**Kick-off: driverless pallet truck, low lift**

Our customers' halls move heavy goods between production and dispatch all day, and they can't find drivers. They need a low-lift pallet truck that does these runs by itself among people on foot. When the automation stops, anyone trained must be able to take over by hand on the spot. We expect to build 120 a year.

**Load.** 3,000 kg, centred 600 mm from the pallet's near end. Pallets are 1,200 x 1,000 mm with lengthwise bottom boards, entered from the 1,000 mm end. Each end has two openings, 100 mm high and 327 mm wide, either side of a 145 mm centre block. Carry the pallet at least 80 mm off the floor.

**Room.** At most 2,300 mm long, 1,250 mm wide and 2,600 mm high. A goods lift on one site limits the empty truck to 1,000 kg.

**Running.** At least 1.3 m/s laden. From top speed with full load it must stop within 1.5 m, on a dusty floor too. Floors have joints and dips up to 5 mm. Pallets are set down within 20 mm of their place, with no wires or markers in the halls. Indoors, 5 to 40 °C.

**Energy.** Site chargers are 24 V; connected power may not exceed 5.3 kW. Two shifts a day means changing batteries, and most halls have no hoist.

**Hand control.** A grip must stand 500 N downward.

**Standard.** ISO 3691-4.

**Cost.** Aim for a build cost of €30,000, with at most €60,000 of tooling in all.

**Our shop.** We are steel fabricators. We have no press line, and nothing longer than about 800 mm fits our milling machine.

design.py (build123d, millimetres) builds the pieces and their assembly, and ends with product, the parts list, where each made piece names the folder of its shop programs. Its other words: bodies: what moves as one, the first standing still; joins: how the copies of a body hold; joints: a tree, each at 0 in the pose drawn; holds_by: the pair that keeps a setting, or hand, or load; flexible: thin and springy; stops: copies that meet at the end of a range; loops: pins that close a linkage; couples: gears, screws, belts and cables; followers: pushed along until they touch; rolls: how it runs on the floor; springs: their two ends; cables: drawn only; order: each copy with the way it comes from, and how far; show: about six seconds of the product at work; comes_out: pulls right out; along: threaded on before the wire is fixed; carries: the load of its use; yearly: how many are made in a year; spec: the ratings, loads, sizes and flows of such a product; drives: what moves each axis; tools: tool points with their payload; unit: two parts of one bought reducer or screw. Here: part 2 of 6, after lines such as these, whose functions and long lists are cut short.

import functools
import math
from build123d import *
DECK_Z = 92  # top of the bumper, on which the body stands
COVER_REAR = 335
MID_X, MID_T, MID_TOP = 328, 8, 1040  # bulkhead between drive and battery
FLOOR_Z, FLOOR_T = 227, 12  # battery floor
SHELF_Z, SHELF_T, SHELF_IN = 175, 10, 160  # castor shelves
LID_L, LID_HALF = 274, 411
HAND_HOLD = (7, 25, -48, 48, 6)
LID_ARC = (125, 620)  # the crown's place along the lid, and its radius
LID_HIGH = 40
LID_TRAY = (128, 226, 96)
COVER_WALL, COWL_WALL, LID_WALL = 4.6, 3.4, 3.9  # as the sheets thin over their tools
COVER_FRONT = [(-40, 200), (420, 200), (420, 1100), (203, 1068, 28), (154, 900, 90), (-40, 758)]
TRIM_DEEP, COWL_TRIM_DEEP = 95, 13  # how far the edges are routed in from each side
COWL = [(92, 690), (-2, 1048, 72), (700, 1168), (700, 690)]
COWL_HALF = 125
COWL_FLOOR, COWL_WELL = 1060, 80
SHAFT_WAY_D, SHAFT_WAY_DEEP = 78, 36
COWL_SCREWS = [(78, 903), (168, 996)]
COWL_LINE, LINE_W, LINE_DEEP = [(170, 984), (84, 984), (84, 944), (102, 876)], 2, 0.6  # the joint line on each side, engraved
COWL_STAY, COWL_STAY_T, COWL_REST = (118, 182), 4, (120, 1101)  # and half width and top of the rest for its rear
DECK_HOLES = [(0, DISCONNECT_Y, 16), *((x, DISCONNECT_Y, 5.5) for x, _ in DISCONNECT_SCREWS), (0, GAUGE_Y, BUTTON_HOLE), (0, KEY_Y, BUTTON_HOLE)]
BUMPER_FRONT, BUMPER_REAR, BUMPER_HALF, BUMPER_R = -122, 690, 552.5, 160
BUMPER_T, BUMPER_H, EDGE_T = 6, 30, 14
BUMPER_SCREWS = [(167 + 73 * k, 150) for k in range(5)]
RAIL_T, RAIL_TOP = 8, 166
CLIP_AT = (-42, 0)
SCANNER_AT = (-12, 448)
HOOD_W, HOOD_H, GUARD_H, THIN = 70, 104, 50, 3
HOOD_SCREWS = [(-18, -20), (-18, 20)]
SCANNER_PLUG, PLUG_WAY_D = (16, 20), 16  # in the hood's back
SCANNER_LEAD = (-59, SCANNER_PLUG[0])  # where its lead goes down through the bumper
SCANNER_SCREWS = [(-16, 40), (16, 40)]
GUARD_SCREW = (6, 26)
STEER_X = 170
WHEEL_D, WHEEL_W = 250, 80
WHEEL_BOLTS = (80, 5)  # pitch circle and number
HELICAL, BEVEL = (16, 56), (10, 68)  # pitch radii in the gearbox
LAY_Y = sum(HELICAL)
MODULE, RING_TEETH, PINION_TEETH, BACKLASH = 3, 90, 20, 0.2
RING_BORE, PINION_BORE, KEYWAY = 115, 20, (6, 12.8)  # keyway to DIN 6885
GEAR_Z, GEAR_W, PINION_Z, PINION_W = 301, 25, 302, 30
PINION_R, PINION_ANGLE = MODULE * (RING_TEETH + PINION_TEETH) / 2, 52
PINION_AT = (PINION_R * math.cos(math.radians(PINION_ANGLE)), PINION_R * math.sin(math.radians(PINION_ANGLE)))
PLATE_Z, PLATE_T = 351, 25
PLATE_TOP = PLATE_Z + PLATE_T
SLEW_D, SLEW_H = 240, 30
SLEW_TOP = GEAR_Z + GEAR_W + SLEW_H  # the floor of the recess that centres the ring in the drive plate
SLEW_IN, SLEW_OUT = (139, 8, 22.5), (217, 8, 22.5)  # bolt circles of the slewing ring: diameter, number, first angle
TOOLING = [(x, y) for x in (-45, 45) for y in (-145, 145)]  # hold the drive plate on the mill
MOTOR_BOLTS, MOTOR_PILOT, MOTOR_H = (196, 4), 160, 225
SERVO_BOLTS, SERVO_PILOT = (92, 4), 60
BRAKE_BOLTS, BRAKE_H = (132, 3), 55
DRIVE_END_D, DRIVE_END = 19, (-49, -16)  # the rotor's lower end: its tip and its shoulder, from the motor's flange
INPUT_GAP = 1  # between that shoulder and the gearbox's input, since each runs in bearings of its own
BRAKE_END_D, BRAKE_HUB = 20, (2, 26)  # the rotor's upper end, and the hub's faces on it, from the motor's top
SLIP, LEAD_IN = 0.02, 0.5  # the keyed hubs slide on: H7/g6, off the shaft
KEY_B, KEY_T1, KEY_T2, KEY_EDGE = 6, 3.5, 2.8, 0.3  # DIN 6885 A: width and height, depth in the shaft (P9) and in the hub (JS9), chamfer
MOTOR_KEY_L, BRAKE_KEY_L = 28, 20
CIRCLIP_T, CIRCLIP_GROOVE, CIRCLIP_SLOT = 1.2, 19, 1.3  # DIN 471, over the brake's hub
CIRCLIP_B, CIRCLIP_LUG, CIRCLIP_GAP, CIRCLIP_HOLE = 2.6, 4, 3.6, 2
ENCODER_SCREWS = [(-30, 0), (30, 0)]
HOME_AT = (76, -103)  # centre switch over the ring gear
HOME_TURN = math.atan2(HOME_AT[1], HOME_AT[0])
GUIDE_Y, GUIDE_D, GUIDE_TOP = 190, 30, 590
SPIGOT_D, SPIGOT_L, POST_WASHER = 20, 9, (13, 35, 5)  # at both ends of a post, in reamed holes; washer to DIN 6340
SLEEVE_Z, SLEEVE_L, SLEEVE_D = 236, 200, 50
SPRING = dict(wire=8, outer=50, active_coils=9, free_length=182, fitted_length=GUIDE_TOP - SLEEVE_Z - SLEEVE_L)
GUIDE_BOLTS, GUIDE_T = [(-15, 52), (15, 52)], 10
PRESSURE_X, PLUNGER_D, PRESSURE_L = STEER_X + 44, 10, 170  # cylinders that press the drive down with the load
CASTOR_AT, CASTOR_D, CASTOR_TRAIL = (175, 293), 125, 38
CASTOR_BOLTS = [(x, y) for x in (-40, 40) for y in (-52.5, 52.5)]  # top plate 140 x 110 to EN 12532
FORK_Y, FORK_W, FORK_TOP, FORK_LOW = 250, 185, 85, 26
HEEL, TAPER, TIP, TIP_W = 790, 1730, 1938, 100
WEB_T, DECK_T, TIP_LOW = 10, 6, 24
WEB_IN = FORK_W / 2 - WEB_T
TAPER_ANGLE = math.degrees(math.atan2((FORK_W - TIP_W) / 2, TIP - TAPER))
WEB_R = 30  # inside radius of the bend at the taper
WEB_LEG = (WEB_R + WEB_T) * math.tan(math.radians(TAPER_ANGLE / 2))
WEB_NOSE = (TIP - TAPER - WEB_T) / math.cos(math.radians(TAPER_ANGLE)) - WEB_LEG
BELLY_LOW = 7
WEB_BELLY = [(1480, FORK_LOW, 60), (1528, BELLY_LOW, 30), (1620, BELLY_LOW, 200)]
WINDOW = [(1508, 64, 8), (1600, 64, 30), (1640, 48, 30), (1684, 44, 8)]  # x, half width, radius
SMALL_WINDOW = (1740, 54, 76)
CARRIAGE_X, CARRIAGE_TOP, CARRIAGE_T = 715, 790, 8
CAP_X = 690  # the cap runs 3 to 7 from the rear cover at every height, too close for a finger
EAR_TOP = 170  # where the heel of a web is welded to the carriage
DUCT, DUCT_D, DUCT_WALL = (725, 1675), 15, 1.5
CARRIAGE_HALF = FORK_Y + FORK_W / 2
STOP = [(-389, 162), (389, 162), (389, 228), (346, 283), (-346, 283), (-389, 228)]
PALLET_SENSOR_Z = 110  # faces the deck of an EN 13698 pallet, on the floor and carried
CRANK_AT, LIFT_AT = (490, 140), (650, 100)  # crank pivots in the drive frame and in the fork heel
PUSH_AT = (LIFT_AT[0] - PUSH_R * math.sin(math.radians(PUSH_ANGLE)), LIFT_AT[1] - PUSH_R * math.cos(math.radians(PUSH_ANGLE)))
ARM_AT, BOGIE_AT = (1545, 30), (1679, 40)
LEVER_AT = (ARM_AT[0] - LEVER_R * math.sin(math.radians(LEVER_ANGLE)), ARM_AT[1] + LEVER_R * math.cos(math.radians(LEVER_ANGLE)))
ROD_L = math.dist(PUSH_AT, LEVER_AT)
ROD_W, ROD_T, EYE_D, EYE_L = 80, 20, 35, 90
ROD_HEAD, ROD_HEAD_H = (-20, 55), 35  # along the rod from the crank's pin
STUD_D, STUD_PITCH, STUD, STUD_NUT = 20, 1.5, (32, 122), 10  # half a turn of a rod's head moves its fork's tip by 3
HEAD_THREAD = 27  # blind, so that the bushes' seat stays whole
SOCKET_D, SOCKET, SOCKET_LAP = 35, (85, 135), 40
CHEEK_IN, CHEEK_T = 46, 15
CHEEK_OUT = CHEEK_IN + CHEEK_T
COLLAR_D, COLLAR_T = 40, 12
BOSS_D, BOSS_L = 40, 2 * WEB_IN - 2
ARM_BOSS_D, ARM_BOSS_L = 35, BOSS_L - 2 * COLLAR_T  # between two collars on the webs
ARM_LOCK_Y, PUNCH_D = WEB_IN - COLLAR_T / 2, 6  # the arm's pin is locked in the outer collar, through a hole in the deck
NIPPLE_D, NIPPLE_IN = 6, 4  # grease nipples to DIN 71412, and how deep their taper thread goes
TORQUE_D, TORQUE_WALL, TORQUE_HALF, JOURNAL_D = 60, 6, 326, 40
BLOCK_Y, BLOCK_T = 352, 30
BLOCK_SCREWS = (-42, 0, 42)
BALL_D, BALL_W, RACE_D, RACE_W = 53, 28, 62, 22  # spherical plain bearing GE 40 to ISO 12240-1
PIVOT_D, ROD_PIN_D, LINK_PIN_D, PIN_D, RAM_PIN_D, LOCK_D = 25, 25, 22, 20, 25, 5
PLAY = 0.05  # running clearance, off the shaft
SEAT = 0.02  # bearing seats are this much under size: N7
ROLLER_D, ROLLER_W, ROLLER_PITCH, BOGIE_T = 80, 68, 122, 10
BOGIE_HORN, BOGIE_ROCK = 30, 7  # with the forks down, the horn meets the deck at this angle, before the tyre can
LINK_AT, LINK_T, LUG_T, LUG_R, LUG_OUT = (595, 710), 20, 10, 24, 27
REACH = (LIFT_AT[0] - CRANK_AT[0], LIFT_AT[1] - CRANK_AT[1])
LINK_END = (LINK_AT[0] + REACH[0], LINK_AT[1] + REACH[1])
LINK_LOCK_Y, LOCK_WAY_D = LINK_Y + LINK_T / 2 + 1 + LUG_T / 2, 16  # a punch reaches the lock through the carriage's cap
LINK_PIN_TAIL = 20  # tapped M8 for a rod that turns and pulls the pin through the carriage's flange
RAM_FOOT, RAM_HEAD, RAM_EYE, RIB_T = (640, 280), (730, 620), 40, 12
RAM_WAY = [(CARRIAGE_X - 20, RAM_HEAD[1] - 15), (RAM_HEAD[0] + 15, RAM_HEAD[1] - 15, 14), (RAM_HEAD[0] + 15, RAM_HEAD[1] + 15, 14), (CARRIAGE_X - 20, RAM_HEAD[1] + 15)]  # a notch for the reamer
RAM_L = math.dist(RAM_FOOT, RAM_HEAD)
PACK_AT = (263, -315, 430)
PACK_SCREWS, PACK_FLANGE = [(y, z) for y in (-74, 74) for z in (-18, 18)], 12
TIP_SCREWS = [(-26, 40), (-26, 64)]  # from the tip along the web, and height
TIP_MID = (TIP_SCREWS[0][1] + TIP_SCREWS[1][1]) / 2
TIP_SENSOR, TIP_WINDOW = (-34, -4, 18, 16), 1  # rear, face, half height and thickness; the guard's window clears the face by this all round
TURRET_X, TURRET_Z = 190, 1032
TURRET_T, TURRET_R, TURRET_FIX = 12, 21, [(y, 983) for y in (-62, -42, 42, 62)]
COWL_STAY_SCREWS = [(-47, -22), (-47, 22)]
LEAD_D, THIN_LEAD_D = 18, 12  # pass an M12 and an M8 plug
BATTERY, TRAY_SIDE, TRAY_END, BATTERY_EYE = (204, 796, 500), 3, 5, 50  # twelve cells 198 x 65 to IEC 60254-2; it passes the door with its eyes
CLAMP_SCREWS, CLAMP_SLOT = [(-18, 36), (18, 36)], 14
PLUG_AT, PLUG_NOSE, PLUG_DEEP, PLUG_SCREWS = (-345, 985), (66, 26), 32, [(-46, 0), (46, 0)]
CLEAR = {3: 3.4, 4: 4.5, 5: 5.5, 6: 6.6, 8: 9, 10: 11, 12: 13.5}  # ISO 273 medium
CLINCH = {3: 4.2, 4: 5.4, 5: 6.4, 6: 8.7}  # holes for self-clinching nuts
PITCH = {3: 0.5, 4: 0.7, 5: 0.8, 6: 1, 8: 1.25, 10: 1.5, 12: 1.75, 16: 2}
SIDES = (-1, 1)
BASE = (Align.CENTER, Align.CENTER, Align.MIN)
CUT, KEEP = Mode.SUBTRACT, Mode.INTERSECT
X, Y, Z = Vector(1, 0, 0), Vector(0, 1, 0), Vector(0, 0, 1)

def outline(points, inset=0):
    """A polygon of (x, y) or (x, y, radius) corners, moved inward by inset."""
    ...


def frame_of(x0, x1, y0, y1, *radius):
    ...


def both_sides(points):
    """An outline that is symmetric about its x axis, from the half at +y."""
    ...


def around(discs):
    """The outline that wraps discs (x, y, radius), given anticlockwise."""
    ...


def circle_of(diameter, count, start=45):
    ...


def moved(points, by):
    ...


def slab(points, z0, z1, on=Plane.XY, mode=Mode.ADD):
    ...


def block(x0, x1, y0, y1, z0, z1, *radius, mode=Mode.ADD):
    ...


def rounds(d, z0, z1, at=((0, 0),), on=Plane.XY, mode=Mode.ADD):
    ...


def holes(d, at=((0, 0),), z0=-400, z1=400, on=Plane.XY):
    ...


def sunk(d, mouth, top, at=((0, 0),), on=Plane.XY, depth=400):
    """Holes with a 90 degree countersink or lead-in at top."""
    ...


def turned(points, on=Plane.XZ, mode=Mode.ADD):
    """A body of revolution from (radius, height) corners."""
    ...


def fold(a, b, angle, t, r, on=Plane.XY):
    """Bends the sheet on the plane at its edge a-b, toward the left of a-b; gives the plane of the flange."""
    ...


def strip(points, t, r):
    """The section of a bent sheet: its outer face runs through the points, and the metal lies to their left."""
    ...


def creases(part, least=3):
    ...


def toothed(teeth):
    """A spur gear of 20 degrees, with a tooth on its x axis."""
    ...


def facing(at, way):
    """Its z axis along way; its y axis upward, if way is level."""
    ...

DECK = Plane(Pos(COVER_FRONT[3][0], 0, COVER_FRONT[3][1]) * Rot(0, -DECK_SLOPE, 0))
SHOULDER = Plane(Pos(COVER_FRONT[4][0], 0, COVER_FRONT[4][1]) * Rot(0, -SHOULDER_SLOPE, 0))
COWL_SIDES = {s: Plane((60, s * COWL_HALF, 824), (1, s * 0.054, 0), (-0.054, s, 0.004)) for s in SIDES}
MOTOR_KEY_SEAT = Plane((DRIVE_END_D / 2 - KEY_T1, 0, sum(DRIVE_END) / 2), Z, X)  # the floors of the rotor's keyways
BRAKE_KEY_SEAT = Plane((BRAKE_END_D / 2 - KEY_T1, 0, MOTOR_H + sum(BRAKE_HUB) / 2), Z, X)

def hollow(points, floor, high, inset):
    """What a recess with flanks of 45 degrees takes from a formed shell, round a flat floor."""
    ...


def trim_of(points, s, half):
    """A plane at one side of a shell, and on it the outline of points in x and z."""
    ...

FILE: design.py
@functools.cache
def cowl_body(inset):
    """The cowl as a solid, in the frame of the cover's shoulder, on which it stands."""
    with BuildPart() as part:
        slab(outline(COWL, inset), -200, 200, Plane.XZ)
        for side in COWL_SIDES.values():
            split(bisect_by=side.offset(-inset), keep=Keep.BOTTOM)
        fillet([e for e in creases(part.part) if abs((e @ 0.5).Y) > 100 and (e @ 0.5).Z > 700 and (e @ 0.5).X < 690], 9 - inset)
        well = both_sides([(-60, COWL_WELL), (TURRET_X + COWL_WELL, COWL_WELL, COWL_WELL - 1)])
        add(hollow(well, Plane.XY.offset(COWL_FLOOR), 45, inset), mode=CUT)
        fillet([e for e in creases(part.part) if (e @ 0.5).Z > 1000 and (e @ 0.5).X < 400], 10 - inset)
    return part.part.transform_shape(SHOULDER.forward_transform)


def on_shoulder(points):
    return [(q.X, q.Z, *p[2:]) for p in points for q in [SHOULDER.to_local_coords(Vector(p[0], 0, p[1]))]]


COWL_END = on_shoulder([(COVER_REAR - 3, 1100)])[0][0]
SHAFT_WAY = Plane(Pos(SHOULDER.to_local_coords(Vector(TURRET_X, 0, COWL_FLOOR))))


def cowl_trim(s):
    """What is routed off one side of the cowl, so that it follows the cover's shoulder and deck with a gap."""
    gap, (x, z, radius), (x1, z1, radius1) = 1.2, *COVER_FRONT[3:5]
    foot = SHOULDER.from_local_coords((-70, 0, -1))
    deck = DECK.intersect(Axis((COVER_REAR, 0, 0), Z)).Z
    return trim_of(on_shoulder([(460, 820), (460, 1150), (COVER_REAR, 1150), (COVER_REAR, deck + gap), (x - gap, z + gap, radius), (x1 - gap, z1 + gap, radius1),
                                (foot.X, foot.Z), (foot.X, 820)]), s, COWL_HALF)


def make_cowl():
    with BuildPart() as part:
        add(cowl_body(0))
        add(cowl_body(COWL_WALL), mode=CUT)
        block(-300, COWL_END, -200, 200, 1, 300, mode=KEEP)
        holes(SHAFT_WAY_D, on=SHAFT_WAY, z0=-SHAFT_WAY_DEEP, z1=SHAFT_WAY_DEEP)
        for s in SIDES:
            on, scrap = cowl_trim(s)
            slab(scrap, -COWL_TRIM_DEEP, 60, on, CUT)
            for place in cowl_screws(s):
                holes(CLEAR[5], on=Plane(SHOULDER.location.inverse() * place), z0=-8, z1=5)
            side = Plane(SHOULDER.location.inverse() * COWL_SIDES[s].location)
            line = [COWL_SIDES[s].to_local_coords(on_cowl(s, at)) for at in COWL_LINE]
            for a, b in zip(line, line[1:]):
                slab(around([(a.X, a.Y, LINE_W / 2), (b.X, b.Y, LINE_W / 2)]), -LINE_DEEP, 1, side, CUT)
    return part.part


def on_cowl(s, at):
    return COWL_SIDES[s].intersect(Axis((at[0], 0, at[1]), Y))


def cowl_screws(s):
    return [facing(on_cowl(s, at), COWL_SIDES[s].z_dir) for at in COWL_SCREWS]


def make_cowl_stay():
    """A U under the turret bracket's nose. Its legs take the screws of the cowl, which stays on the truck when the cover comes off."""
    t = COWL_STAY_T
    base = Plane.XY.offset(TURRET_Z - TURRET_T - t)
    edges = {s: [(x, COWL_SIDES[s].offset(-COWL_WALL - 2 * t).intersect(Axis((x, 0, base.origin.Z - t), Y)).Y) for x in COWL_STAY[::s]] for s in SIDES}
    with BuildPart() as part:
        slab([*edges[1], *edges[-1]], 0, t, base)
        slab(frame_of(TURRET_X - 36, TURRET_X + 36, -50, 50, 10), 0, t, base, CUT)
        for s in SIDES:
            leg, wide = fold(*edges[s], -COWL_SIDES[s].z_dir.get_angle(Z), t, t, base), math.dist(*edges[s])
            screws = [tuple(leg.to_local_coords(place.position))[:2] for place in cowl_screws(s)]
            (x, y), front, rear = screws[0], *(0, wide)[::s]
            slab([(front, 0), (rear, 0), (rear, 30, 10), (x + s * 12, y + 12, 8), (x - s * 12, y + 12, 8), (x - s * 12, y - 10, 10), (front, 16, 10)], 0, t, leg)
            holes(5, screws, -1, t + 1, leg)
        holes(CLEAR[5], moved(COWL_STAY_SCREWS, (TURRET_X, 0)), -1, t, base)
    return part.part


@functools.cache
def lid_body(inset):
    crown, radius = LID_ARC
    half = [(-30, LID_HALF + 4), (LID_HIGH + 4, LID_HALF - 1, 12), (LID_HIGH + 8, 340, 12), (LID_HIGH - 3, 326, 12), (LID_HIGH + 3, 152, 12), (LID_HIGH + 15, 136, 12)]
    with BuildPart() as part:
        section = Plane((crown, 0, 0), Z, X) * outline(both_sides(half), inset)
        axis = Axis((crown, 0, LID_HIGH - radius), Y)
        revolve(section.rotate(axis, -18), axis, 38)
        slab(outline([(-2, -22), (LID_L + 2, -22), (LID_L - 1, 14, 14), (LID_L - 50, 70), (46, 70), (1, 18, 14)], inset), -500, 500, Plane.XZ, KEEP)
        fillet([e for e in creases(part.part) if (e @ 0.5).Z > -15], 7 - inset)
        tray = frame_of(LID_TRAY[0], LID_TRAY[1] - 18, -LID_TRAY[2] + 12, LID_TRAY[2] - 12, 8)
        loft([Plane.XY.offset(LID_HIGH - 10 + h - inset) * outline(tray, -0.8 * h - 0.48 * inset) for h in (0, 34)], mode=CUT)
    return part.part


def make_battery_lid():
    with BuildPart() as part:
        add(lid_body(0))
        add(lid_body(LID_WALL), mode=CUT)
        split(bisect_by=Plane.XY)
        slab(frame_of(*HAND_HOLD), 0, 100, mode=CUT)
    return part.part


def make_deck_plate():
    with BuildPart() as part:
        slab([(-36, -104, 20), (38, -104, 20), (38, 74, 20), (-36, 104, 14)], 0, 2)
        for x, y, d in DECK_HOLES:
            holes(d, [(x, y)])
    return part.part


def make_deck_mat():
    with BuildPart() as part:
        slab([(-36, -104, 14), (38, -74, 20), (38, 104, 20), (-36, 104, 20)], 0, 3)
        for y in (-52, 0, 52):
            block(-26, 18, y - 6, y + 6, 0, 3, 5, mode=CUT)
    return part.part


# ================================================================ bumper and scanners
def bumper_line(inset):
    return both_sides([(BUMPER_FRONT + inset, BUMPER_HALF - inset, BUMPER_R - inset), (BUMPER_REAR, BUMPER_HALF - inset)])


def scanner_place(s):
    return Pos(SCANNER_AT[0], s * SCANNER_AT[1], DECK_Z) * Rot(0, 0, 180 - s * 45)


def make_bumper_plate():
    with BuildPart() as part:
        slab(bumper_line(EDGE_T), 0, BUMPER_T)
        slab(both_sides([(20, 320, 20), (102, 402, 20), (BUMPER_REAR + 10, 402)]), 0, BUMPER_T, mode=CUT)
        holes(CLEAR[5], [CLIP_AT])
        for s in SIDES:
            holes(CLEAR[5], HOOD_SCREWS, on=Plane(scanner_place(s)))
            holes(LEAD_D, [SCANNER_LEAD], on=Plane(scanner_place(s)))
    return part.part


def bumper_band(inset, thick, high):
    front, half = BUMPER_FRONT + inset, BUMPER_HALF - inset
    slab(strip([(BUMPER_REAR, half), (front, half), (front, -half), (BUMPER_REAR, -half)], thick, BUMPER_R - inset - thick), 0, high)


def make_bumper_rim():
    with BuildPart() as part:
        bumper_band(EDGE_T, BUMPER_T, BUMPER_H - BUMPER_T)
        holes(THIN_LEAD_D, [(-80, 12)], z1=0, on=Plane.YZ)  # for the edge's lead
    return part.part


def make_bumper_edge():
    with BuildPart() as part:
        bumper_band(0, EDGE_T, BUMPER_H)
        chamfer([e for e in part.edges().group_by(Axis.Z)[-1] + part.edges().group_by(Axis.Z)[0] if e.center().X < BUMPER_REAR - 1], 2.5)
    return part.part


def make_bumper_rail():
    with BuildPart() as part:
        slab([(140, DECK_Z), (486, DECK_Z), (486, RAIL_TOP, 6), (140, RAIL_TOP, 6)], 0, RAIL_T)
        holes(6, BUMPER_SCREWS)
    return part.part


def make_scanner_hood():
    half = HOOD_W / 2
    with BuildPart() as part:
        block(-half + 2 * THIN, half - 2 * THIN, -half + THIN + 1, half - THIN - 1, 0, THIN)
        back = fold((-half + 2 * THIN, -half + THIN + 1), (-half + 2 * THIN, half - THIN - 1), 90, THIN, THIN)
        rise, wide = HOOD_H - 4 * THIN, HOOD_W - 2 * THIN - 2
        slab(frame_of(0, wide, 0, rise), 0, THIN, back)
        roof = fold((0, rise), (wide, rise), 90, THIN, THIN, back)
        slab([(0, 0), (wide, 0), (wide + 4, 8), (wide + 4, 62, 2), (-4, 62, 2), (-4, 8)], 0, THIN, roof)
        rounds(48, 0, THIN, [(wide / 2, 49)], roof)
        holes(CLINCH[5], HOOD_SCREWS, -1, THIN)
        holes(PLUG_WAY_D, [SCANNER_PLUG], -half - 1, -half + THIN, Plane.YZ)
        holes(CLEAR[4], SCANNER_SCREWS, -half - 1, -half + THIN, Plane.YZ)
    return part.part


def make_scanner_guard():
    half = HOOD_W / 2
    with BuildPart() as part:
        slab(strip([(-half + THIN, -half), (half, -half), (half, half), (-half + THIN, half)], THIN, THIN), 0, GUARD_H)
        slab(frame_of(-9, 9, 14, 28, 1), half - THIN, half, Plane.YZ, CUT)
        holes(CLEAR[4], [GUARD_SCREW], on=Plane.XZ)
    return part.part


def make_scanner():
    half = HOOD_W / 2 - THIN
    with BuildPart() as part:
        block(-half, half - 6, -half, half, 10, GUARD_H - 2, 6)
        rounds(PLUG_WAY_D - 2, -half - 6, -half, [SCANNER_PLUG], Plane.YZ)
        holes(4, SCANNER_SCREWS, -half, -half + 10, Plane.YZ)
        for s in SIDES:
            holes(4, [GUARD_SCREW], *sorted((s * half, s * (half - 10))), Plane.XZ)
    return part.part


def make_scanner_head():
    with BuildPart() as part:
        turned([(0, GUARD_H - 2), (22, GUARD_H - 2), (21, 62), (23, 90), (23, 96, 2), (0, 96)])
    return part.part


# ================================================================ drive and steering
def drive_blank():
    rear = MID_X - STEER_X
    with BuildPart() as part:
        slab(both_sides([(-132, 70, 40), (-42, GUIDE_Y + 42, 30), (60, GUIDE_Y + 42, 30), (rear - 2, 175, 20), (rear - 2, 45, 4), (rear + MID_T - 1, 45, 2)]), 0, PLATE_T)
        holes(MOTOR_PILOT)
        holes(SERVO_PILOT, [PINION_AT])
        holes(SLEEVE_D + 0.4, [(0, s * GUIDE_Y) for s in SIDES])
        holes(8, circle_of(*SLEW_OUT))
        holes(10, circle_of(*MOTOR_BOLTS))
        holes(6, moved(circle_of(*SERVO_BOLTS, PINION_ANGLE + 45), PINION_AT))
        holes(12, [HOME_AT])
        holes(CLEAR[6], TOOLING)
    return part.part


def make_drive_plate():
    with BuildPart() as part:
        add(drive_blank())
        holes(SLEW_D, z1=SLEW_TOP - PLATE_Z)
    return part.part


def make_guide_sleeve():
    return sleeve(SLEEVE_D, GUIDE_D + 4, SLEEVE_L, 1)


def pin(d, length):
    r = (d - PLAY) / 2
    turned([(0, 0), (r - 1, 0), (r, 1), (r, length - 1), (r - 1, length), (0, length)])


def blind_thread(d, deep, on, pitch=None):
    """A tapped hole into the face that the plane lies on, with its run-out and drill point."""
    pitch = pitch or PITCH[d]
    core, end = (d - pitch) / 2, deep + 3 * pitch
    turned([(0, 0), (d / 2, 0), (d / 2, -deep), (core, -deep), (core, -end), (0, -end - 0.6 * core)], Plane(on.location * Rot(90, 0, 0)), CUT)


def make_guide_post():
    """Its spigots carry the traction and braking force into shelf and bracket; z = 0 is the end of the lower one."""
    length, r, spigot = GUIDE_TOP - SHELF_Z - SHELF_T + 2 * SPIGOT_L, (GUIDE_D - PLAY) / 2, (SPIGOT_D - PLAY) / 2
    end = [(0, 0), (spigot - 1, 0), (spigot, 1), (spigot, SPIGOT_L), (r - 1, SPIGOT_L), (r, SPIGOT_L + 1)]
    with BuildPart() as part:
        turned([*end, *((x, length - z) for x, z in end[::-1])])
        blind_thread(12, 28, Plane.XY.offset(length))
        blind_thread(12, 28, Plane.YX)
    return part.part


def make_guide_bracket():
    bend = MID_X - STEER_X - GUIDE_T - 15
    with BuildPart() as part:
        slab([(-30, -30, 12), (bend, -30), (bend, 30), (-30, 30, 12)], 0, GUIDE_T)
        leg = fold((bend, 30), (bend, -30), 90, GUIDE_T, 15)
        slab([(0, 0), (60, 0), (60, 44, 5), (0, 44, 5)], 0, GUIDE_T, leg)
        sunk(SPIGOT_D, SPIGOT_D + 1, 0, on=Plane.YX, depth=GUIDE_T)
        holes(CLEAR[10], [(PRESSURE_X - STEER_X, 0)], z1=GUIDE_T)
        holes(CLEAR[8], GUIDE_BOLTS, on=Plane.YZ)
    return part.part


def make_pressure_barrel():
    """Hangs under a guide bracket, whose underside is z = 0. It is on the lift's line, so the wheel's grip grows with the load."""
    with BuildPart() as part:
        turned([(0, 0), (14, 0), (14, 1 - PRESSURE_L), (13, -PRESSURE_L), (PLUNGER_D / 2 + 0.1, -PRESSURE_L), (PLUNGER_D / 2 + 0.1, -50), (0, -50)])
        rounds(14, -24, 24, [(0, -36)], Plane.XZ)  # two G1/8 ports; the last on the line has a bleed screw
        holes(10, z0=-20)
    return part.part


def make_pressure_plunger():
    r, long = PLUNGER_D / 2, GUIDE_TOP - PLATE_TOP - 64
    with BuildPart() as part:
        turned([(0, 0), (r - 2, 0), (r, 2), (r, long), (0, long)])
    return part.part


def make_drive_spring():
    with BuildPart() as part:
        rounds(SPRING["outer"], 0, SPRING["fitted_length"])
        holes(SPRING["outer"] - 2 * SPRING["wire"])
    return part.part


def make_slew_outer():
    r = (SLEW_D - PLAY) / 2
    with BuildPart() as part:
        turned([(89, 4), (r - 1, 4), (r, 5), (r, SLEW_H - 1), (r - 1, SLEW_H), (89, SLEW_H)])
        holes(CLEAR[8], circle_of(*SLEW_OUT))
        holes(14, circle_of(*SLEW_OUT), 0, 13)
        rounds(8, 118, 132, [(0, 15)], Plane.YZ.rotated((0, 0, 180)))  # grease nipple
    return part.part


def make_slew_inner():
    with BuildPart() as part:
        turned([(57.5, 0), (88.9, 0), (88.9, 26), (57.5, 26)])
        holes(CLEAR[8], circle_of(*SLEW_IN))
        holes(14, circle_of(*SLEW_IN), 17, 30)
    return part.part


def make_ring_gear():
    with BuildPart() as part:
        slab(toothed(RING_TEETH), 0, GEAR_W)
        holes(RING_BORE)
        holes(CLEAR[8], circle_of(*SLEW_IN))
        holes(10, [(124 * math.cos(HOME_TURN), 124 * math.sin(HOME_TURN))])  # mark for the centre switch
    return part.part


def make_pinion():
    with BuildPart() as part:
        slab(toothed(PINION_TEETH), 0, PINION_W)
        holes(PINION_BORE)
        block(0, KEYWAY[1], -KEYWAY[0] / 2, KEYWAY[0] / 2, 0, PINION_W, mode=CUT)
    return part.part


def make_pinion_key():
    with BuildPart() as part:
        slab(frame_of(-3, 3, 3, 25, 2.9), 6.5, 12.5, Plane.YZ)
    return part.part


def make_steering_servo():
    """Planetary reducer with a long bearing nose, and the servo motor on it; z = 0 is its flange."""
    with BuildPart() as part:
        turned([(10.1, -42), (28, -42), (29.97, -40), (29.97, 0), (54, 0), (54, 10), (38, 10), (38, 92), (0, 92), (0, -10), (10.1, -10)])
        block(-30, 30, -30, 30, 92, 182, 7)
        rounds(54, 182, 204)
        block(-44, -30, -12, 12, 150, 176, 2)
        holes(CLEAR[6], circle_of(*SERVO_BOLTS))
    return part.part


def make_steering_shaft():
    """z = 0 is the underside of the pinion."""
    top = PLATE_TOP - 11 - PINION_Z
    with BuildPart() as part:
        turned([(0, 0.5), (9.5, 0.5), (10, 1), (10, PINION_W), (12.5, PINION_W), (12.5, PINION_W + 1.5), (10, PINION_W + 1.5), (10, top), (0, top)])
        slab(frame_of(-3, 3, 3, 25, 2.9), 6.5, 12.5, Plane.YZ, CUT)
        holes(6, z1=18)
    return part.part


def make_gearbox():
    """Housing of the wheel gearbox; the steering axis is z, and the floor z = 0."""
    axle = WHEEL_D / 2
    with BuildPart() as part:
        slab(around([(0, 0, 88), (0, LAY_Y, 64)]), 258, GEAR_Z)
        rounds(114.95, GEAR_Z, SLEW_TOP - 6)
        slab(around([(0, axle, 80), (0, 236, 56)]), -112, -WHEEL_W / 2 - 6, Plane.XZ)
        rounds(96, -WHEEL_W / 2 - 6, -14, [(0, axle)], Plane.XZ)
        rounds(70, -120, -112, [(0, axle)], Plane.XZ)
        rounds(14, -122, -112, [(-30, 215), (0, 62)], Plane.XZ)  # breather and drain plug
        holes(2 * HELICAL[0] + 4, z0=264, z1=290)
        holes(30.2, z0=290)
        holes(2 * HELICAL[1] + 4, [(0, LAY_Y)], 264, 290)
        holes(20.2, [(0, LAY_Y)], 206, 296)
        holes(2 * BEVEL[1] + 10, [(0, axle)], -102, -56, Plane.XZ)
        holes(28, [(0, LAY_Y)], 180, 208)
        holes(45.2, [(0, axle)], -110, 0, Plane.XZ)
        holes(8, circle_of(*SLEW_IN), GEAR_Z - 9, GEAR_Z)
    return part.part


def hub_keyway(bore, z0, z1):
    block(0, bore / 2 + KEY_T2, -KEY_B / 2, KEY_B / 2, z0, z1, mode=CUT)


def make_gearbox_input():
    """Its hollow end takes the rotor's drive end and key; its foot and the top of its pinion locate it in the housing."""
    r, top, floor = DRIVE_END_D / 2, PLATE_TOP + DRIVE_END[1] - INPUT_GAP, PLATE_TOP + DRIVE_END[0] - INPUT_GAP
    with BuildPart() as part:
        turned([(0, 264.2), (10, 264.2), (10, 266), (HELICAL[0] - 0.2, 266), (HELICAL[0] - 0.2, 289.8), (15, 289.8),
                (15, top), (r + LEAD_IN, top), (r, top - LEAD_IN), (r, floor), (0, floor)])
        hub_keyway(DRIVE_END_D, floor, top)
    return part.part


def make_gearbox_layshaft():
    tip = WHEEL_D / 2 + BEVEL[1]
    with BuildPart() as part:
        turned([(0, tip - 10), (BEVEL[0] - 1.7, tip - 10), (BEVEL[0] + 1.3, tip + 10), (10, tip + 10), (10, 266), (HELICAL[1] - 0.2, 266), (HELICAL[1] - 0.2, 289.8),
                (10, 289.8), (10, 295.8), (0, 295.8)])
    return part.part


def make_gearbox_output():
    """Along z toward the wheel, from the wheel's middle plane."""
    face = -LAY_Y - BEVEL[0]
    with BuildPart() as part:
        turned([(0, -109.8), (22.5, -109.8), (22.5, -100), (BEVEL[1] + 2, -100), (BEVEL[1] + 2, face - 1), (BEVEL[1] - 12, face + 1), (BEVEL[1] - 12, face - 6), (22.5, face - 6),
                (22.5, -13.8), (52, -13.8), (52, 6), (22.47, 6), (22.47, 19), (21.5, 20), (0, 20)])
        holes(12, circle_of(*WHEEL_BOLTS, 90), -13.8, 6)
    return part.part


def make_wheel_centre():
    with BuildPart() as part:
        turned([(22.5, 6), (92, 6), (96, -WHEEL_W / 2), (105, -WHEEL_W / 2), (105, WHEEL_W / 2), (96, WHEEL_W / 2), (92, 20), (22.5, 20)])
        holes(CLEAR[12], circle_of(*WHEEL_BOLTS, 90))
    return part.part


def tread(bore, d, wide, edge):
    turned([(bore / 2, -wide / 2), (d / 2, -wide / 2, edge), (d / 2, wide / 2, edge), (bore / 2, wide / 2)])


def make_wheel_tyre():
    with BuildPart() as part:
        tread(210, WHEEL_D, WHEEL_W, 6)
    return part.part

def make_traction_motor():
    """Stator with its end shields and terminal board; z = 0 is its flange."""
    with BuildPart() as part:
        turned([(12.6, -6), (79, -6), (79.97, -5), (79.97, 0), (110, 0), (110, 12), (82, 12), (82, MOTOR_H - 20), (86, MOTOR_H - 20), (86, MOTOR_H), (12.6, MOTOR_H),
                (12.6, MOTOR_H - 22), (48.5, MOTOR_H - 22), (48.5, 22), (12.6, 22)])
        with Locations((0, 0, 24)), PolarLocations(84, 24, 7.5):
            Box(8, 4, MOTOR_H - 56, align=BASE)
        block(-36, 36, -106, -80, MOTOR_H - 52, MOTOR_H - 4, 3)
        rounds(8, MOTOR_H - 4, MOTOR_H + 10, [(x, -97) for x in (-24, 0, 24)])
        holes(CLEAR[10], circle_of(*MOTOR_BOLTS), z1=12)
        holes(6, circle_of(*BRAKE_BOLTS, 90), MOTOR_H - 14)
    return part.part


def make_traction_rotor():
    """Each end has a closed keyway; the upper one also has the groove for the circlip."""
    lower, upper = (DRIVE_END_D - SLIP) / 2, (BRAKE_END_D - SLIP) / 2
    (tip, shoulder), seat, groove, top = DRIVE_END, MOTOR_H + BRAKE_HUB[0], MOTOR_H + BRAKE_HUB[1], MOTOR_H + BRAKE_H - 2
    with BuildPart() as part:
        turned([(0, tip), (lower - 1, tip), (lower, tip + 1), (lower, shoulder), (12.5, shoulder), (12.5, 22.2), (18, 22.2), (18, 40), (48, 40), (48, MOTOR_H - 40), (18, MOTOR_H - 40),
                (18, MOTOR_H - 22.2), (12.5, MOTOR_H - 22.2), (12.5, seat), (upper, seat), (upper, top - 1), (upper - 1, top), (0, top)])
        turned(frame_of(CIRCLIP_GROOVE / 2, BRAKE_END_D / 2, groove, groove + CIRCLIP_SLOT), mode=CUT)
        for floor, length in ((MOTOR_KEY_SEAT, MOTOR_KEY_L), (BRAKE_KEY_SEAT, BRAKE_KEY_L)):
            with BuildSketch(floor):
                SlotOverall(length, KEY_B)
            extrude(amount=KEY_B, mode=CUT)
    return part.part


def parallel_key(length):
    """It lies along x, and z = 0 is the floor of its keyway."""
    with BuildPart() as part:
        with BuildSketch():
            SlotOverall(length, KEY_B)
        extrude(amount=KEY_B)
        chamfer(part.edges().filter_by(Plane.XY), KEY_EDGE)
    return part.part


def make_motor_key():
    return parallel_key(MOTOR_KEY_L)


def make_brake_key():
    return parallel_key(BRAKE_KEY_L)


def make_brake_circlip():
    """As it sits on the floor of its groove, with its gap at -y."""
    inner, across = CIRCLIP_GROOVE / 2, (CIRCLIP_GAP + CIRCLIP_LUG) / 2
    down = math.sqrt((inner + CIRCLIP_LUG - CIRCLIP_HOLE) ** 2 - across ** 2)
    with BuildPart() as part:
        with BuildSketch() as flat:
            with Locations((0, 0.2 * CIRCLIP_B)):
                Circle(inner + 0.8 * CIRCLIP_B)  # the ring thins toward its lugs
            with Locations(*[(s * across, -0.6 * inner) for s in SIDES]):
                Rectangle(CIRCLIP_LUG, inner + CIRCLIP_LUG, align=(Align.CENTER, Align.MAX))
            Circle(inner + CIRCLIP_LUG, mode=KEEP)
            Circle(inner, mode=CUT)
            Rectangle(CIRCLIP_GAP, inner + 2 * CIRCLIP_LUG, align=(Align.CENTER, Align.MAX), mode=CUT)
            fillet(flat.vertices(), 0.15 * CIRCLIP_B)
        extrude(amount=CIRCLIP_T)
        holes(CIRCLIP_HOLE, [(s * across, -down) for s in SIDES])  # for the pliers
    return part.part


def make_brake():
    with BuildPart() as part:
        turned([(59, 0), (74, 0), (74, BRAKE_H), (21, BRAKE_H), (21, 26), (20, 26), (20, 14), (59, 14)])
        holes(CLEAR[6], circle_of(*BRAKE_BOLTS, 90))
        holes(11, circle_of(*BRAKE_BOLTS, 90), 20)
        holes(4, ENCODER_SCREWS, BRAKE_H - 10)
    return part.part


def make_brake_disc():
    """The friction disc with its keyed hub."""
    r, (low, high) = BRAKE_END_D / 2, BRAKE_HUB
    with BuildPart() as part:
        turned([(r, low + LEAD_IN), (r + LEAD_IN, low), (58, low), (58, 13.7), (19.8, 13.7), (19.8, high), (r, high)])
        hub_keyway(BRAKE_END_D, low, high)
    return part.part


def make_motor_encoder():
    with BuildPart() as part:
        slab(around([(-30, 0, 6), (0, -1, 23), (30, 0, 6), (0, 1, 23)]), 0, 4)
        rounds(44, 4, 22)
        holes(CLEAR[4], ENCODER_SCREWS)
    return part.part


def barrel_sensor(d, long):
    """A threaded barrel whose face is at z = 0, with its plug at the back."""
    with BuildPart() as part:
        rounds(d, 0, long)
        rounds(d - 3, long, long + 10)
    return part.part


def make_castor_plate():
    with BuildPart() as part:
        block(-55, 55, -70, 70, -8, 0, 10)
        rounds(84, -20, -8)
        rounds(24, -36, -20)
        rounds(36, -40, -36)
        holes(CLEAR[10], CASTOR_BOLTS)
    return part.part


def make_castor_fork():
    drop = CASTOR_D / 2 - SHELF_Z
    with BuildPart() as part:
        rounds(88, -35.8, -20.2)
        for s in SIDES:
            slab([(30, -30), (-32, -30), (-CASTOR_TRAIL - 22, drop - 22, 14), (-CASTOR_TRAIL + 16, drop - 22, 14)], *sorted((s * 26, s * 31)), Plane.XZ)
        rounds(20, -26, 26, [(-CASTOR_TRAIL, drop)], Plane.XZ)
        slab(Pos(-CASTOR_TRAIL, drop) * Face(Wire.make_polygon(circle_of(20, 6))), -38, 38, Plane.XZ)
        holes(24.2, z0=-37)
    return part.part


def make_castor_wheel():
    with BuildPart() as part:
        tread(20.2, CASTOR_D, 50, 5)
        for s in SIDES:
            turned([(20, s * 25), (24, s * 12), (44, s * 12), (48, s * 25)], mode=CUT)
    return part.part


# ================================================================ forks and carriage
def fork_web():
    """The web on the viewer's side of a fork; its thickness runs outward."""
    x, z = LIFT_AT
    with BuildPart() as part:
        slab([(x - 32, z - 14, 30), (x + 32, FORK_LOW, 30), *WEB_BELLY, (TAPER - WEB_LEG, 12), (TAPER - WEB_LEG, FORK_TOP), (CARRIAGE_X, FORK_TOP),
              (CARRIAGE_X, EAR_TOP), (x + 14, z + 32, 20), (x - 32, z + 32, 30)], 0, WEB_T)
        nose = fold((TAPER - WEB_LEG, FORK_TOP), (TAPER - WEB_LEG, 12), -TAPER_ANGLE, WEB_T, WEB_R)
        slab([(0, 0), (FORK_TOP - 12, 0), (FORK_TOP - TIP_LOW, WEB_NOSE), (0, WEB_NOSE)], 0, WEB_T, nose)
        sunk(PIVOT_D, PIVOT_D + 1, WEB_T, [LIFT_AT, ARM_AT], depth=WEB_T)
        holes(4, [(FORK_TOP - high, WEB_NOSE + back) for back, high in TIP_SCREWS], -1, WEB_T, nose)
        holes(THIN_LEAD_D, [(FORK_TOP - 52, WEB_NOSE - 58)], -1, WEB_T, nose)
    return part.part


def make_near_web():
    return fork_web()


def make_far_web():
    with BuildPart() as part:
        add(mirror(fork_web(), Plane.XY, mode=Mode.PRIVATE))
    return part.part


def web_nose(fork, side):
    """On the outer face of a web at the fork tip: x along the web, y up, z outward."""
    way = Vector(math.sin(math.radians(TAPER_ANGLE)), side * math.cos(math.radians(TAPER_ANGLE)), 0)
    return facing((TIP - WEB_T, fork * FORK_Y + side * (TIP_W / 2 + WEB_T * math.tan(math.radians(TAPER_ANGLE))), 0), way)


def make_fork_deck():
    start = TAPER - WEB_T * math.tan(math.radians(TAPER_ANGLE / 2))
    end = TIP - WEB_T
    x, long, wide = SMALL_WINDOW
    with BuildPart() as part:
        slab(both_sides([(CARRIAGE_X, WEB_IN), (start, WEB_IN, WEB_R), (end, WEB_IN - (end - start) * math.tan(math.radians(TAPER_ANGLE)))]), 0, DECK_T)
        slab(both_sides(WINDOW), 0, DECK_T, mode=CUT)
        block(x - long / 2, x + long / 2, -wide / 2, wide / 2, 0, DECK_T, 4, mode=CUT)
        holes(PUNCH_D, [(ARM_AT[0], s * ARM_LOCK_Y) for s in SIDES])
    return part.part


def make_lead_guard():
    with BuildPart() as part:
        rounds(DUCT_D, *DUCT)
        holes(DUCT_D - 2 * DUCT_WALL, z0=DUCT[0], z1=DUCT[1])
    return part.part


def make_fork_tip():
    with BuildPart() as part:
        block(-TIP_W / 2 - 2.2, TIP_W / 2 + 2.2, TIP_LOW, FORK_TOP, 0, WEB_T, 2)
    return part.part


def make_tip_guard():
    """Lies on the web under the photocell, and turns out round its face; symmetric about its middle height."""
    _, face, half, thick = TIP_SENSOR
    with BuildPart() as part:
        block(-44, -2, -26, 26, 0, THIN)
        lip = fold((-2, 26), (-2, -26), 90, THIN, THIN)
        slab([(0, 0), (52, 0), (52, 18, 3), (0, 18, 3)], 0, THIN, lip)
        holes(CLEAR[4], [(back, high - TIP_MID) for back, high in TIP_SCREWS], z1=THIN)
        block(face + TIP_WINDOW, 10, -half - TIP_WINDOW, half + TIP_WINDOW, 0, THIN + thick + TIP_WINDOW, mode=CUT)  # the window runs through the bend
    return part.part


def make_tip_sensor():
    rear, face, half, thick = TIP_SENSOR
    with BuildPart() as part:
        block(rear, face, -half, half, THIN, THIN + thick, 2)
        holes(CLEAR[4], [(back, high - TIP_MID) for back, high in TIP_SCREWS])
    return part.part


def make_carriage_plate():
    with BuildPart() as part:
        slab(strip([(CARRIAGE_X, -CARRIAGE_HALF), (HEEL, -CARRIAGE_HALF), (HEEL, CARRIAGE_HALF), (CARRIAGE_X, CARRIAGE_HALF)], CARRIAGE_T, 10), FORK_TOP, CARRIAGE_TOP - DECK_T)
        holes(18, [(0, PALLET_SENSOR_Z)], HEEL - 20, HEEL, Plane.YZ)
        holes(LINK_PIN_D + 3, [LINK_END], on=Plane.XZ)  # lets the reamer and the link's pin through the flanges
        slab(RAM_WAY, -400, 400, Plane.XZ, CUT)
    return part.part


def make_carriage_cap():
    with BuildPart() as part:
        slab(both_sides([(CAP_X, CARRIAGE_HALF, 3), (HEEL, CARRIAGE_HALF, 18)]), 0, DECK_T)
        holes(LOCK_WAY_D, [(LINK_END[0], s * LINK_LOCK_Y) for s in SIDES])
    return part.part


def make_carriage_rib():
    with BuildPart() as part:
        block(CARRIAGE_X, HEEL - CARRIAGE_T, FORK_TOP, CARRIAGE_TOP - DECK_T, 0, WEB_T)
        sunk(LINK_PIN_D, LINK_PIN_D + 1, WEB_T, [LINK_END])
        slab(RAM_WAY, 0, WEB_T, mode=CUT)
    return part.part


def make_head_rib():
    (x, z), back = RAM_HEAD, HEEL - CARRIAGE_T
    with BuildPart() as part:
        slab([(x - 28, z - 28, 20), (back, z - 28), (back, CARRIAGE_TOP - DECK_T), (CARRIAGE_X + 10, CARRIAGE_TOP - DECK_T), (x - 28, z + 28, 60)], 0, RIB_T)
        sunk(RAM_PIN_D, RAM_PIN_D + 1, RIB_T, [RAM_HEAD])
    return part.part


def make_pallet_stop():
    with BuildPart() as part:
        slab([(*p, 3) for p in STOP], 0, CARRIAGE_T)
    return part.part


# ================================================================ lift linkage
def make_crank_cheek():
    with BuildPart() as part:
        slab(around([(*CRANK_AT, 41), (*PUSH_AT, 23), (*LIFT_AT, 31)]), 0, CHEEK_T)
        holes(TORQUE_D + 0.4, [CRANK_AT])
        holes(BOSS_D + 0.4, [LIFT_AT])
        sunk(ROD_PIN_D, ROD_PIN_D + 1, CHEEK_T, [PUSH_AT])
    return part.part


def make_torque_tube():
    with BuildPart() as part:
        rounds(TORQUE_D, -TORQUE_HALF, TORQUE_HALF)
        holes(TORQUE_D - 2 * TORQUE_WALL)
        holes(6, on=Plane.XZ, z0=0)  # vent
    return part.part


def make_crank_journal():
    plug, r, collar = TORQUE_D / 2 - TORQUE_WALL - 0.15, (JOURNAL_D - PLAY) / 2, BLOCK_Y - TORQUE_HALF - 0.5
    with BuildPart() as part:
        turned([(0, -25), (plug - 1, -25), (plug, -24), (plug, 0), (27.5, 0), (27.5, collar), (r, collar), (r, collar + BLOCK_T - 1), (r - 1, collar + BLOCK_T), (0, collar + BLOCK_T)])
    return part.part


def make_crank_block():
    """Its bearing goes in from the top face, which looks toward the crank."""
    top = FLOOR_Z - CRANK_AT[1]
    with BuildPart() as part:
        slab([(-58, top), (-58, top - 60, 20), (-40, -44, 34), (40, -44, 34), (58, top - 60, 20), (58, top)], 0, BLOCK_T)
        holes(RACE_D - 6)
        holes(RACE_D - SEAT, z0=BLOCK_T - (BALL_W + RACE_W) / 2)
        for x in BLOCK_SCREWS:
            blind_thread(12, 26, Plane((x, top, BLOCK_T / 2), X, Y))
    return part.part


def make_crank_bush():
    """The outer ring of a spherical bearing, which takes up what the crank and the floor pull in welding."""
    with BuildPart() as part:
        rounds(RACE_D, -RACE_W / 2, RACE_W / 2)
        Sphere(BALL_D / 2 + PLAY, mode=CUT)
    return part.part


def make_crank_ball():
    with BuildPart() as part:
        Sphere(BALL_D / 2)
        rounds(RACE_D, -BALL_W / 2, BALL_W / 2, mode=KEEP)
        holes(JOURNAL_D)
    return part.part


def sleeve(d, bore, length, edge=0.5):
    r, b, half = d / 2, bore / 2, length / 2
    with BuildPart() as part:
        turned([(b + edge, -half), (r - edge, -half), (r, edge - half), (r, half - edge), (r - edge, half), (b + edge, half), (b, half - edge), (b, edge - half)])
    return part.part


def make_pin_collar():
    """Welded beside the seat of a pin of 25, it takes the pin's lock in a through hole, clear of the load."""
    with BuildPart() as part:
        add(sleeve(COLLAR_D, PIVOT_D, COLLAR_T))
        holes(LOCK_D, on=Plane.XZ)
    return part.part


def greased(d, bore, length):
    """Holds a bush at each end. A nipple on its x axis fills the room between the two."""
    with BuildPart() as part:
        add(sleeve(d, bore, length, 1))
        holes(NIPPLE_D, z0=0, on=Plane.YZ)
    return part.part


def make_pivot_boss():
    return greased(BOSS_D, PIVOT_D + 3, BOSS_L)


def make_arm_boss():
    return greased(ARM_BOSS_D, PIVOT_D + 3, ARM_BOSS_L)


def make_rod_eye():
    return greased(EYE_D, ROD_PIN_D + 3, EYE_L)


def make_push_rod():
    """Lies flat, with a slot for its socket."""
    with BuildPart() as part:
        block(SOCKET[1] - SOCKET_LAP, ROD_L - EYE_D / 2, -ROD_W / 2, ROD_W / 2, -ROD_T / 2, ROD_T / 2)
        block(0, SOCKET[1], -SOCKET_D / 2 - 0.2, SOCKET_D / 2 + 0.2, -ROD_T, ROD_T, mode=CUT)
    return part.part


def make_rod_socket():
    return sleeve(SOCKET_D, STUD_D, SOCKET[1] - SOCKET[0])


def make_rod_head():
    with BuildPart() as part:
        block(*ROD_HEAD, -ROD_HEAD_H / 2, ROD_HEAD_H / 2, -EYE_L / 2, EYE_L / 2)
        sunk(ROD_PIN_D + 3, ROD_PIN_D + 4, EYE_L / 2)
        blind_thread(STUD_D, HEAD_THREAD, Plane.YZ.offset(ROD_HEAD[1]), STUD_PITCH)
        holes(NIPPLE_D, z1=0, on=Plane.YZ)
    return part.part


def make_rod_stud():
    with BuildPart() as part:
        rounds(STUD_D, *STUD)
        chamfer(part.edges().filter_by(GeomType.CIRCLE), 1)
    return part.part


def make_arm_cheek():
    """Closes round its boss, and comes no nearer to the floor than the webs do."""
    (x, z), (bx, bz) = LEVER_AT, BOGIE_AT
    with BuildPart() as part:
        slab([(x - 17, z + 17, 16), (x - 17, BELLY_LOW, 30), (ARM_AT[0] + 24, BELLY_LOW, 60), (bx - 10, bz - 20, 40), (bx + 20, bz - 20, 16), (bx + 20, bz + 20, 16),
              (bx - 10, bz + 20, 40), (ARM_AT[0] + 44, 72, 40), (x + 10, z + 17, 20)], 0, CHEEK_T)
        holes(ARM_BOSS_D + 0.4, [ARM_AT])
        sunk(ROD_PIN_D, ROD_PIN_D + 1, CHEEK_T, [LEVER_AT])
        sunk(PIN_D, PIN_D + 1, CHEEK_T, [BOGIE_AT])
        holes(LOCK_D, on=Plane((x, z, CHEEK_T / 2), Z, X + Y), z0=-40, z1=40)
        holes(LOCK_D, [(bx, CHEEK_T / 2)], on=Plane.XZ)
    return part.part


def make_bogie_plate():
    axles, end = [(s * ROLLER_PITCH / 2, 0) for s in SIDES], ROLLER_PITCH / 2 + 20
    with BuildPart() as part:
        slab([(-end, -20, 16), (end, -20, 16), (end, BOGIE_HORN, 6), (end - 36, BOGIE_HORN, 20), (end - 56, 20, 20), (-end, 20, 16)], 0, BOGIE_T)
        sunk(PIN_D, PIN_D + 1, BOGIE_T, axles)
        sunk(PIN_D + 3, PIN_D + 4, BOGIE_T)
        holes(LOCK_D, [(x, BOGIE_T / 2) for x, _ in axles], on=Plane.XZ)
    return part.part


def locked_pin(d, length, lock):
    """A ground pin along z, with a cross hole for its spring pin at each height in lock."""
    with BuildPart() as part:
        pin(d, length)
        holes(LOCK_D, [(0, z) for z in lock], on=Plane.XZ)
    return part.part


def make_pivot_pin():
    return locked_pin(PIVOT_D, FORK_W, [FORK_W / 2 + ARM_LOCK_Y])


def make_heel_pin():
    return locked_pin(PIVOT_D, FORK_W + COLLAR_T, [FORK_W + COLLAR_T / 2])


def make_rod_pin():
    return locked_pin(ROD_PIN_D, 2 * CHEEK_OUT, [2 * CHEEK_OUT - CHEEK_T / 2])


def make_crank_pin():
    return locked_pin(ROD_PIN_D, 2 * CHEEK_OUT + COLLAR_T, [2 * CHEEK_OUT + COLLAR_T / 2])


def make_trunnion():
    return locked_pin(PIN_D, CHEEK_T + 1 + BOGIE_T, [CHEEK_T / 2 + 1 + BOGIE_T])


def make_roller_axle():
    length = ROLLER_W + 2 + 2 * BOGIE_T
    return locked_pin(PIN_D, length, [BOGIE_T / 2, length - BOGIE_T / 2])


def make_link_pin():
    span = LINK_T + 2 + 2 * LUG_T
    with BuildPart() as part:
        add(locked_pin(LINK_PIN_D, span + LINK_PIN_TAIL, [span - LUG_T / 2]))
        blind_thread(8, 12, Plane.XY.offset(span + LINK_PIN_TAIL))
    return part.part


def make_ram_pin():
    length = RAM_EYE + 2 + 2 * RIB_T + COLLAR_T
    return locked_pin(RAM_PIN_D, length, [length - COLLAR_T / 2])


def make_upper_link():
    with BuildPart() as part:
        slab(around([(0, 0, 22), (*REACH, 22)]), 0, LINK_T)
        sunk(LINK_PIN_D + 3, LINK_PIN_D + 4, LINK_T, [(0, 0), REACH])
    return part.part


def make_roller_core():
    half, seat = ROLLER_W / 2, (47 - SEAT) / 2
    with BuildPart() as part:
        turned([(seat, -half), (28, -half), (28, half), (seat, half), (seat, half - 14), (20.5, half - 14), (20.5, 14 - half), (seat, 14 - half)])
    return part.part


def make_roller_tyre():
    with BuildPart() as part:
        tread(56, ROLLER_D, ROLLER_W, 3)
    return part.part


def make_ram_barrel():
    with BuildPart() as part:
        turned([(0, 44), (34, 44), (36.5, 47), (36.5, 262), (39, 262), (39, 288), (36, 291), (20.1, 291), (20.1, 262), (31.5, 262), (31.5, 70), (0, 70)])
        rounds(48, -RAM_EYE / 2, RAM_EYE / 2, on=Plane.XZ)
        block(-18, 18, -RAM_EYE / 2, RAM_EYE / 2, 0, 44)
        rounds(22, 30, 52, [(0, 60)], Plane.XZ)  # G1/4 port
        block(-7, 7, 33, 48, 90, 240)  # end switches
        holes(RAM_PIN_D, on=Plane.XZ)
    return part.part


def make_ram():
    with BuildPart() as part:
        turned([(0, 70), (31.4, 70), (31.4, 152), (20, 152), (20, RAM_L - 10), (0, RAM_L - 10)])
        rounds(48, -RAM_EYE / 2, RAM_EYE / 2, [(0, RAM_L)], Plane.XZ)
        holes(RAM_PIN_D, [(0, RAM_L)], on=Plane.XZ)
    return part.part


def make_pump_block():
    """Manifold with gear pump, check and relief valves and lowering solenoid; two ports on the lift's line."""
    back = MID_X - PACK_AT[0]
    with BuildPart() as part:
        block(-65, back, -62, 62, -30, 30, 8)
        slab(frame_of(-84, 84, -30, 30, 6), back - PACK_FLANGE, back, Plane.YZ)
        rounds(20, -85, -65, [(-12, 0), (-42, 0)], Plane.YZ)
        slab(frame_of(8, 48, -20, 20, 4), -112, -65, Plane.YZ)
        holes(CLEAR[8], PACK_SCREWS, on=Plane.YZ)
    return part.part


def make_pump_motor():
    with BuildPart() as part:
        turned([(0, 30), (57, 30), (57, 180), (59, 180), (59, 226, 8), (30, 232), (0, 232)])
        rounds(10, -76, -55, [(-18, 204), (18, 204)], Plane.YZ)
    return part.part


def make_pump_tank():
    with BuildPart() as part:
        turned([(0, -30), (60, -30), (60, -190, 14), (0, -190)])
        rounds(26, -84, -50, [(0, -56)], Plane.YZ)
    return part.part


# ================================================================ battery and power
def make_battery_tray():
    wide, long, high = BATTERY
    with BuildPart() as part:
        block(-wide / 2, wide / 2, -long / 2, long / 2, 0, high, 6)
        block(TRAY_SIDE - wide / 2, wide / 2 - TRAY_SIDE, TRAY_END - long / 2, long / 2 - TRAY_END, TRAY_END, high, mode=CUT)
        for s in SIDES:
            slab([(-45, high), (45, high), (22, high + BATTERY_EYE, 16), (-22, high + BATTERY_EYE, 16)], *sorted((s * long / 2, s * (long / 2 - TRAY_END))), Plane.XZ)  # to lift and pull it by
        holes(25, [(0, high + BATTERY_EYE / 2)], on=Plane.XZ)
    return part.part


def make_battery_cells():
    wide, long, high = BATTERY
    step = (long - 2 * TRAY_END) / 12
    cells = [step * (k - 5.5) for k in range(12)]
    with BuildPart() as part:
        block(TRAY_SIDE - wide / 2, wide / 2 - TRAY_SIDE, TRAY_END - long / 2, long / 2 - TRAY_END, TRAY_END, high - 8)
        rounds(30, high - 8, high + 12, [(0, y) for y in cells])
        rounds(20, high - 8, high + 16, [(s * 55, y) for y in cells for s in SIDES])
        for k, y in enumerate(cells[:-1]):
            block(55 * (-1) ** k - 7, 55 * (-1) ** k + 7, y, y + step, high + 2, high + 12)
    return part.part


def make_battery_clamp():
    """Slotted: it is pressed down on the tray's rim as its screws are tightened."""
    with BuildPart() as part:
        slab(strip([(0, 54), (0, 0), (32, 0)], 5, 5), -32, 32)
        with BuildSketch(Plane.YZ) as slots, Locations(*[(z, y) for y, z in CLAMP_SCREWS]):
            SlotOverall(CLAMP_SLOT, CLEAR[6])
        extrude(slots.sketch, 5, mode=CUT)
    return part.part


def make_battery_socket():
    """The truck's half of the connector, with a stud for each pole; z = 0 is the bulkhead's front."""
    wide, high = PLUG_NOSE
    with BuildPart() as part:
        block(-55, 55, -22, 22, 0, 8, 5)
        block(-38, 38, -18, 18, 8, 60, 3)
        rounds(14, 60, 82, [(s * 19, 0) for s in SIDES])
        block(-wide / 2, wide / 2, -high / 2, high / 2, 0, PLUG_DEEP, 3, mode=CUT)
        holes(CLEAR[6], PLUG_SCREWS)
    return part.part


def make_battery_plug():
    """The battery's half, with its handle. It is pulled out of the bulkhead for the charger, and lies on the cells while the battery is changed."""
    wide, high = PLUG_NOSE
    with BuildPart() as part:
        block(0.1 - wide / 2, wide / 2 - 0.1, 0.1 - high / 2, high / 2 - 0.1, -MID_T - 1, PLUG_DEEP, 3)
        block(-38, 38, -18, 18, -MID_T - 56, -MID_T - 1, 3)
        slab([(-38, 15), (38, 15), (38, 52, 10), (-38, 52, 10)], -MID_T - 56, -MID_T - 44)
        block(-30, 30, 18, 44, -MID_T - 56, -MID_T - 44, 5, mode=CUT)
    return part.part
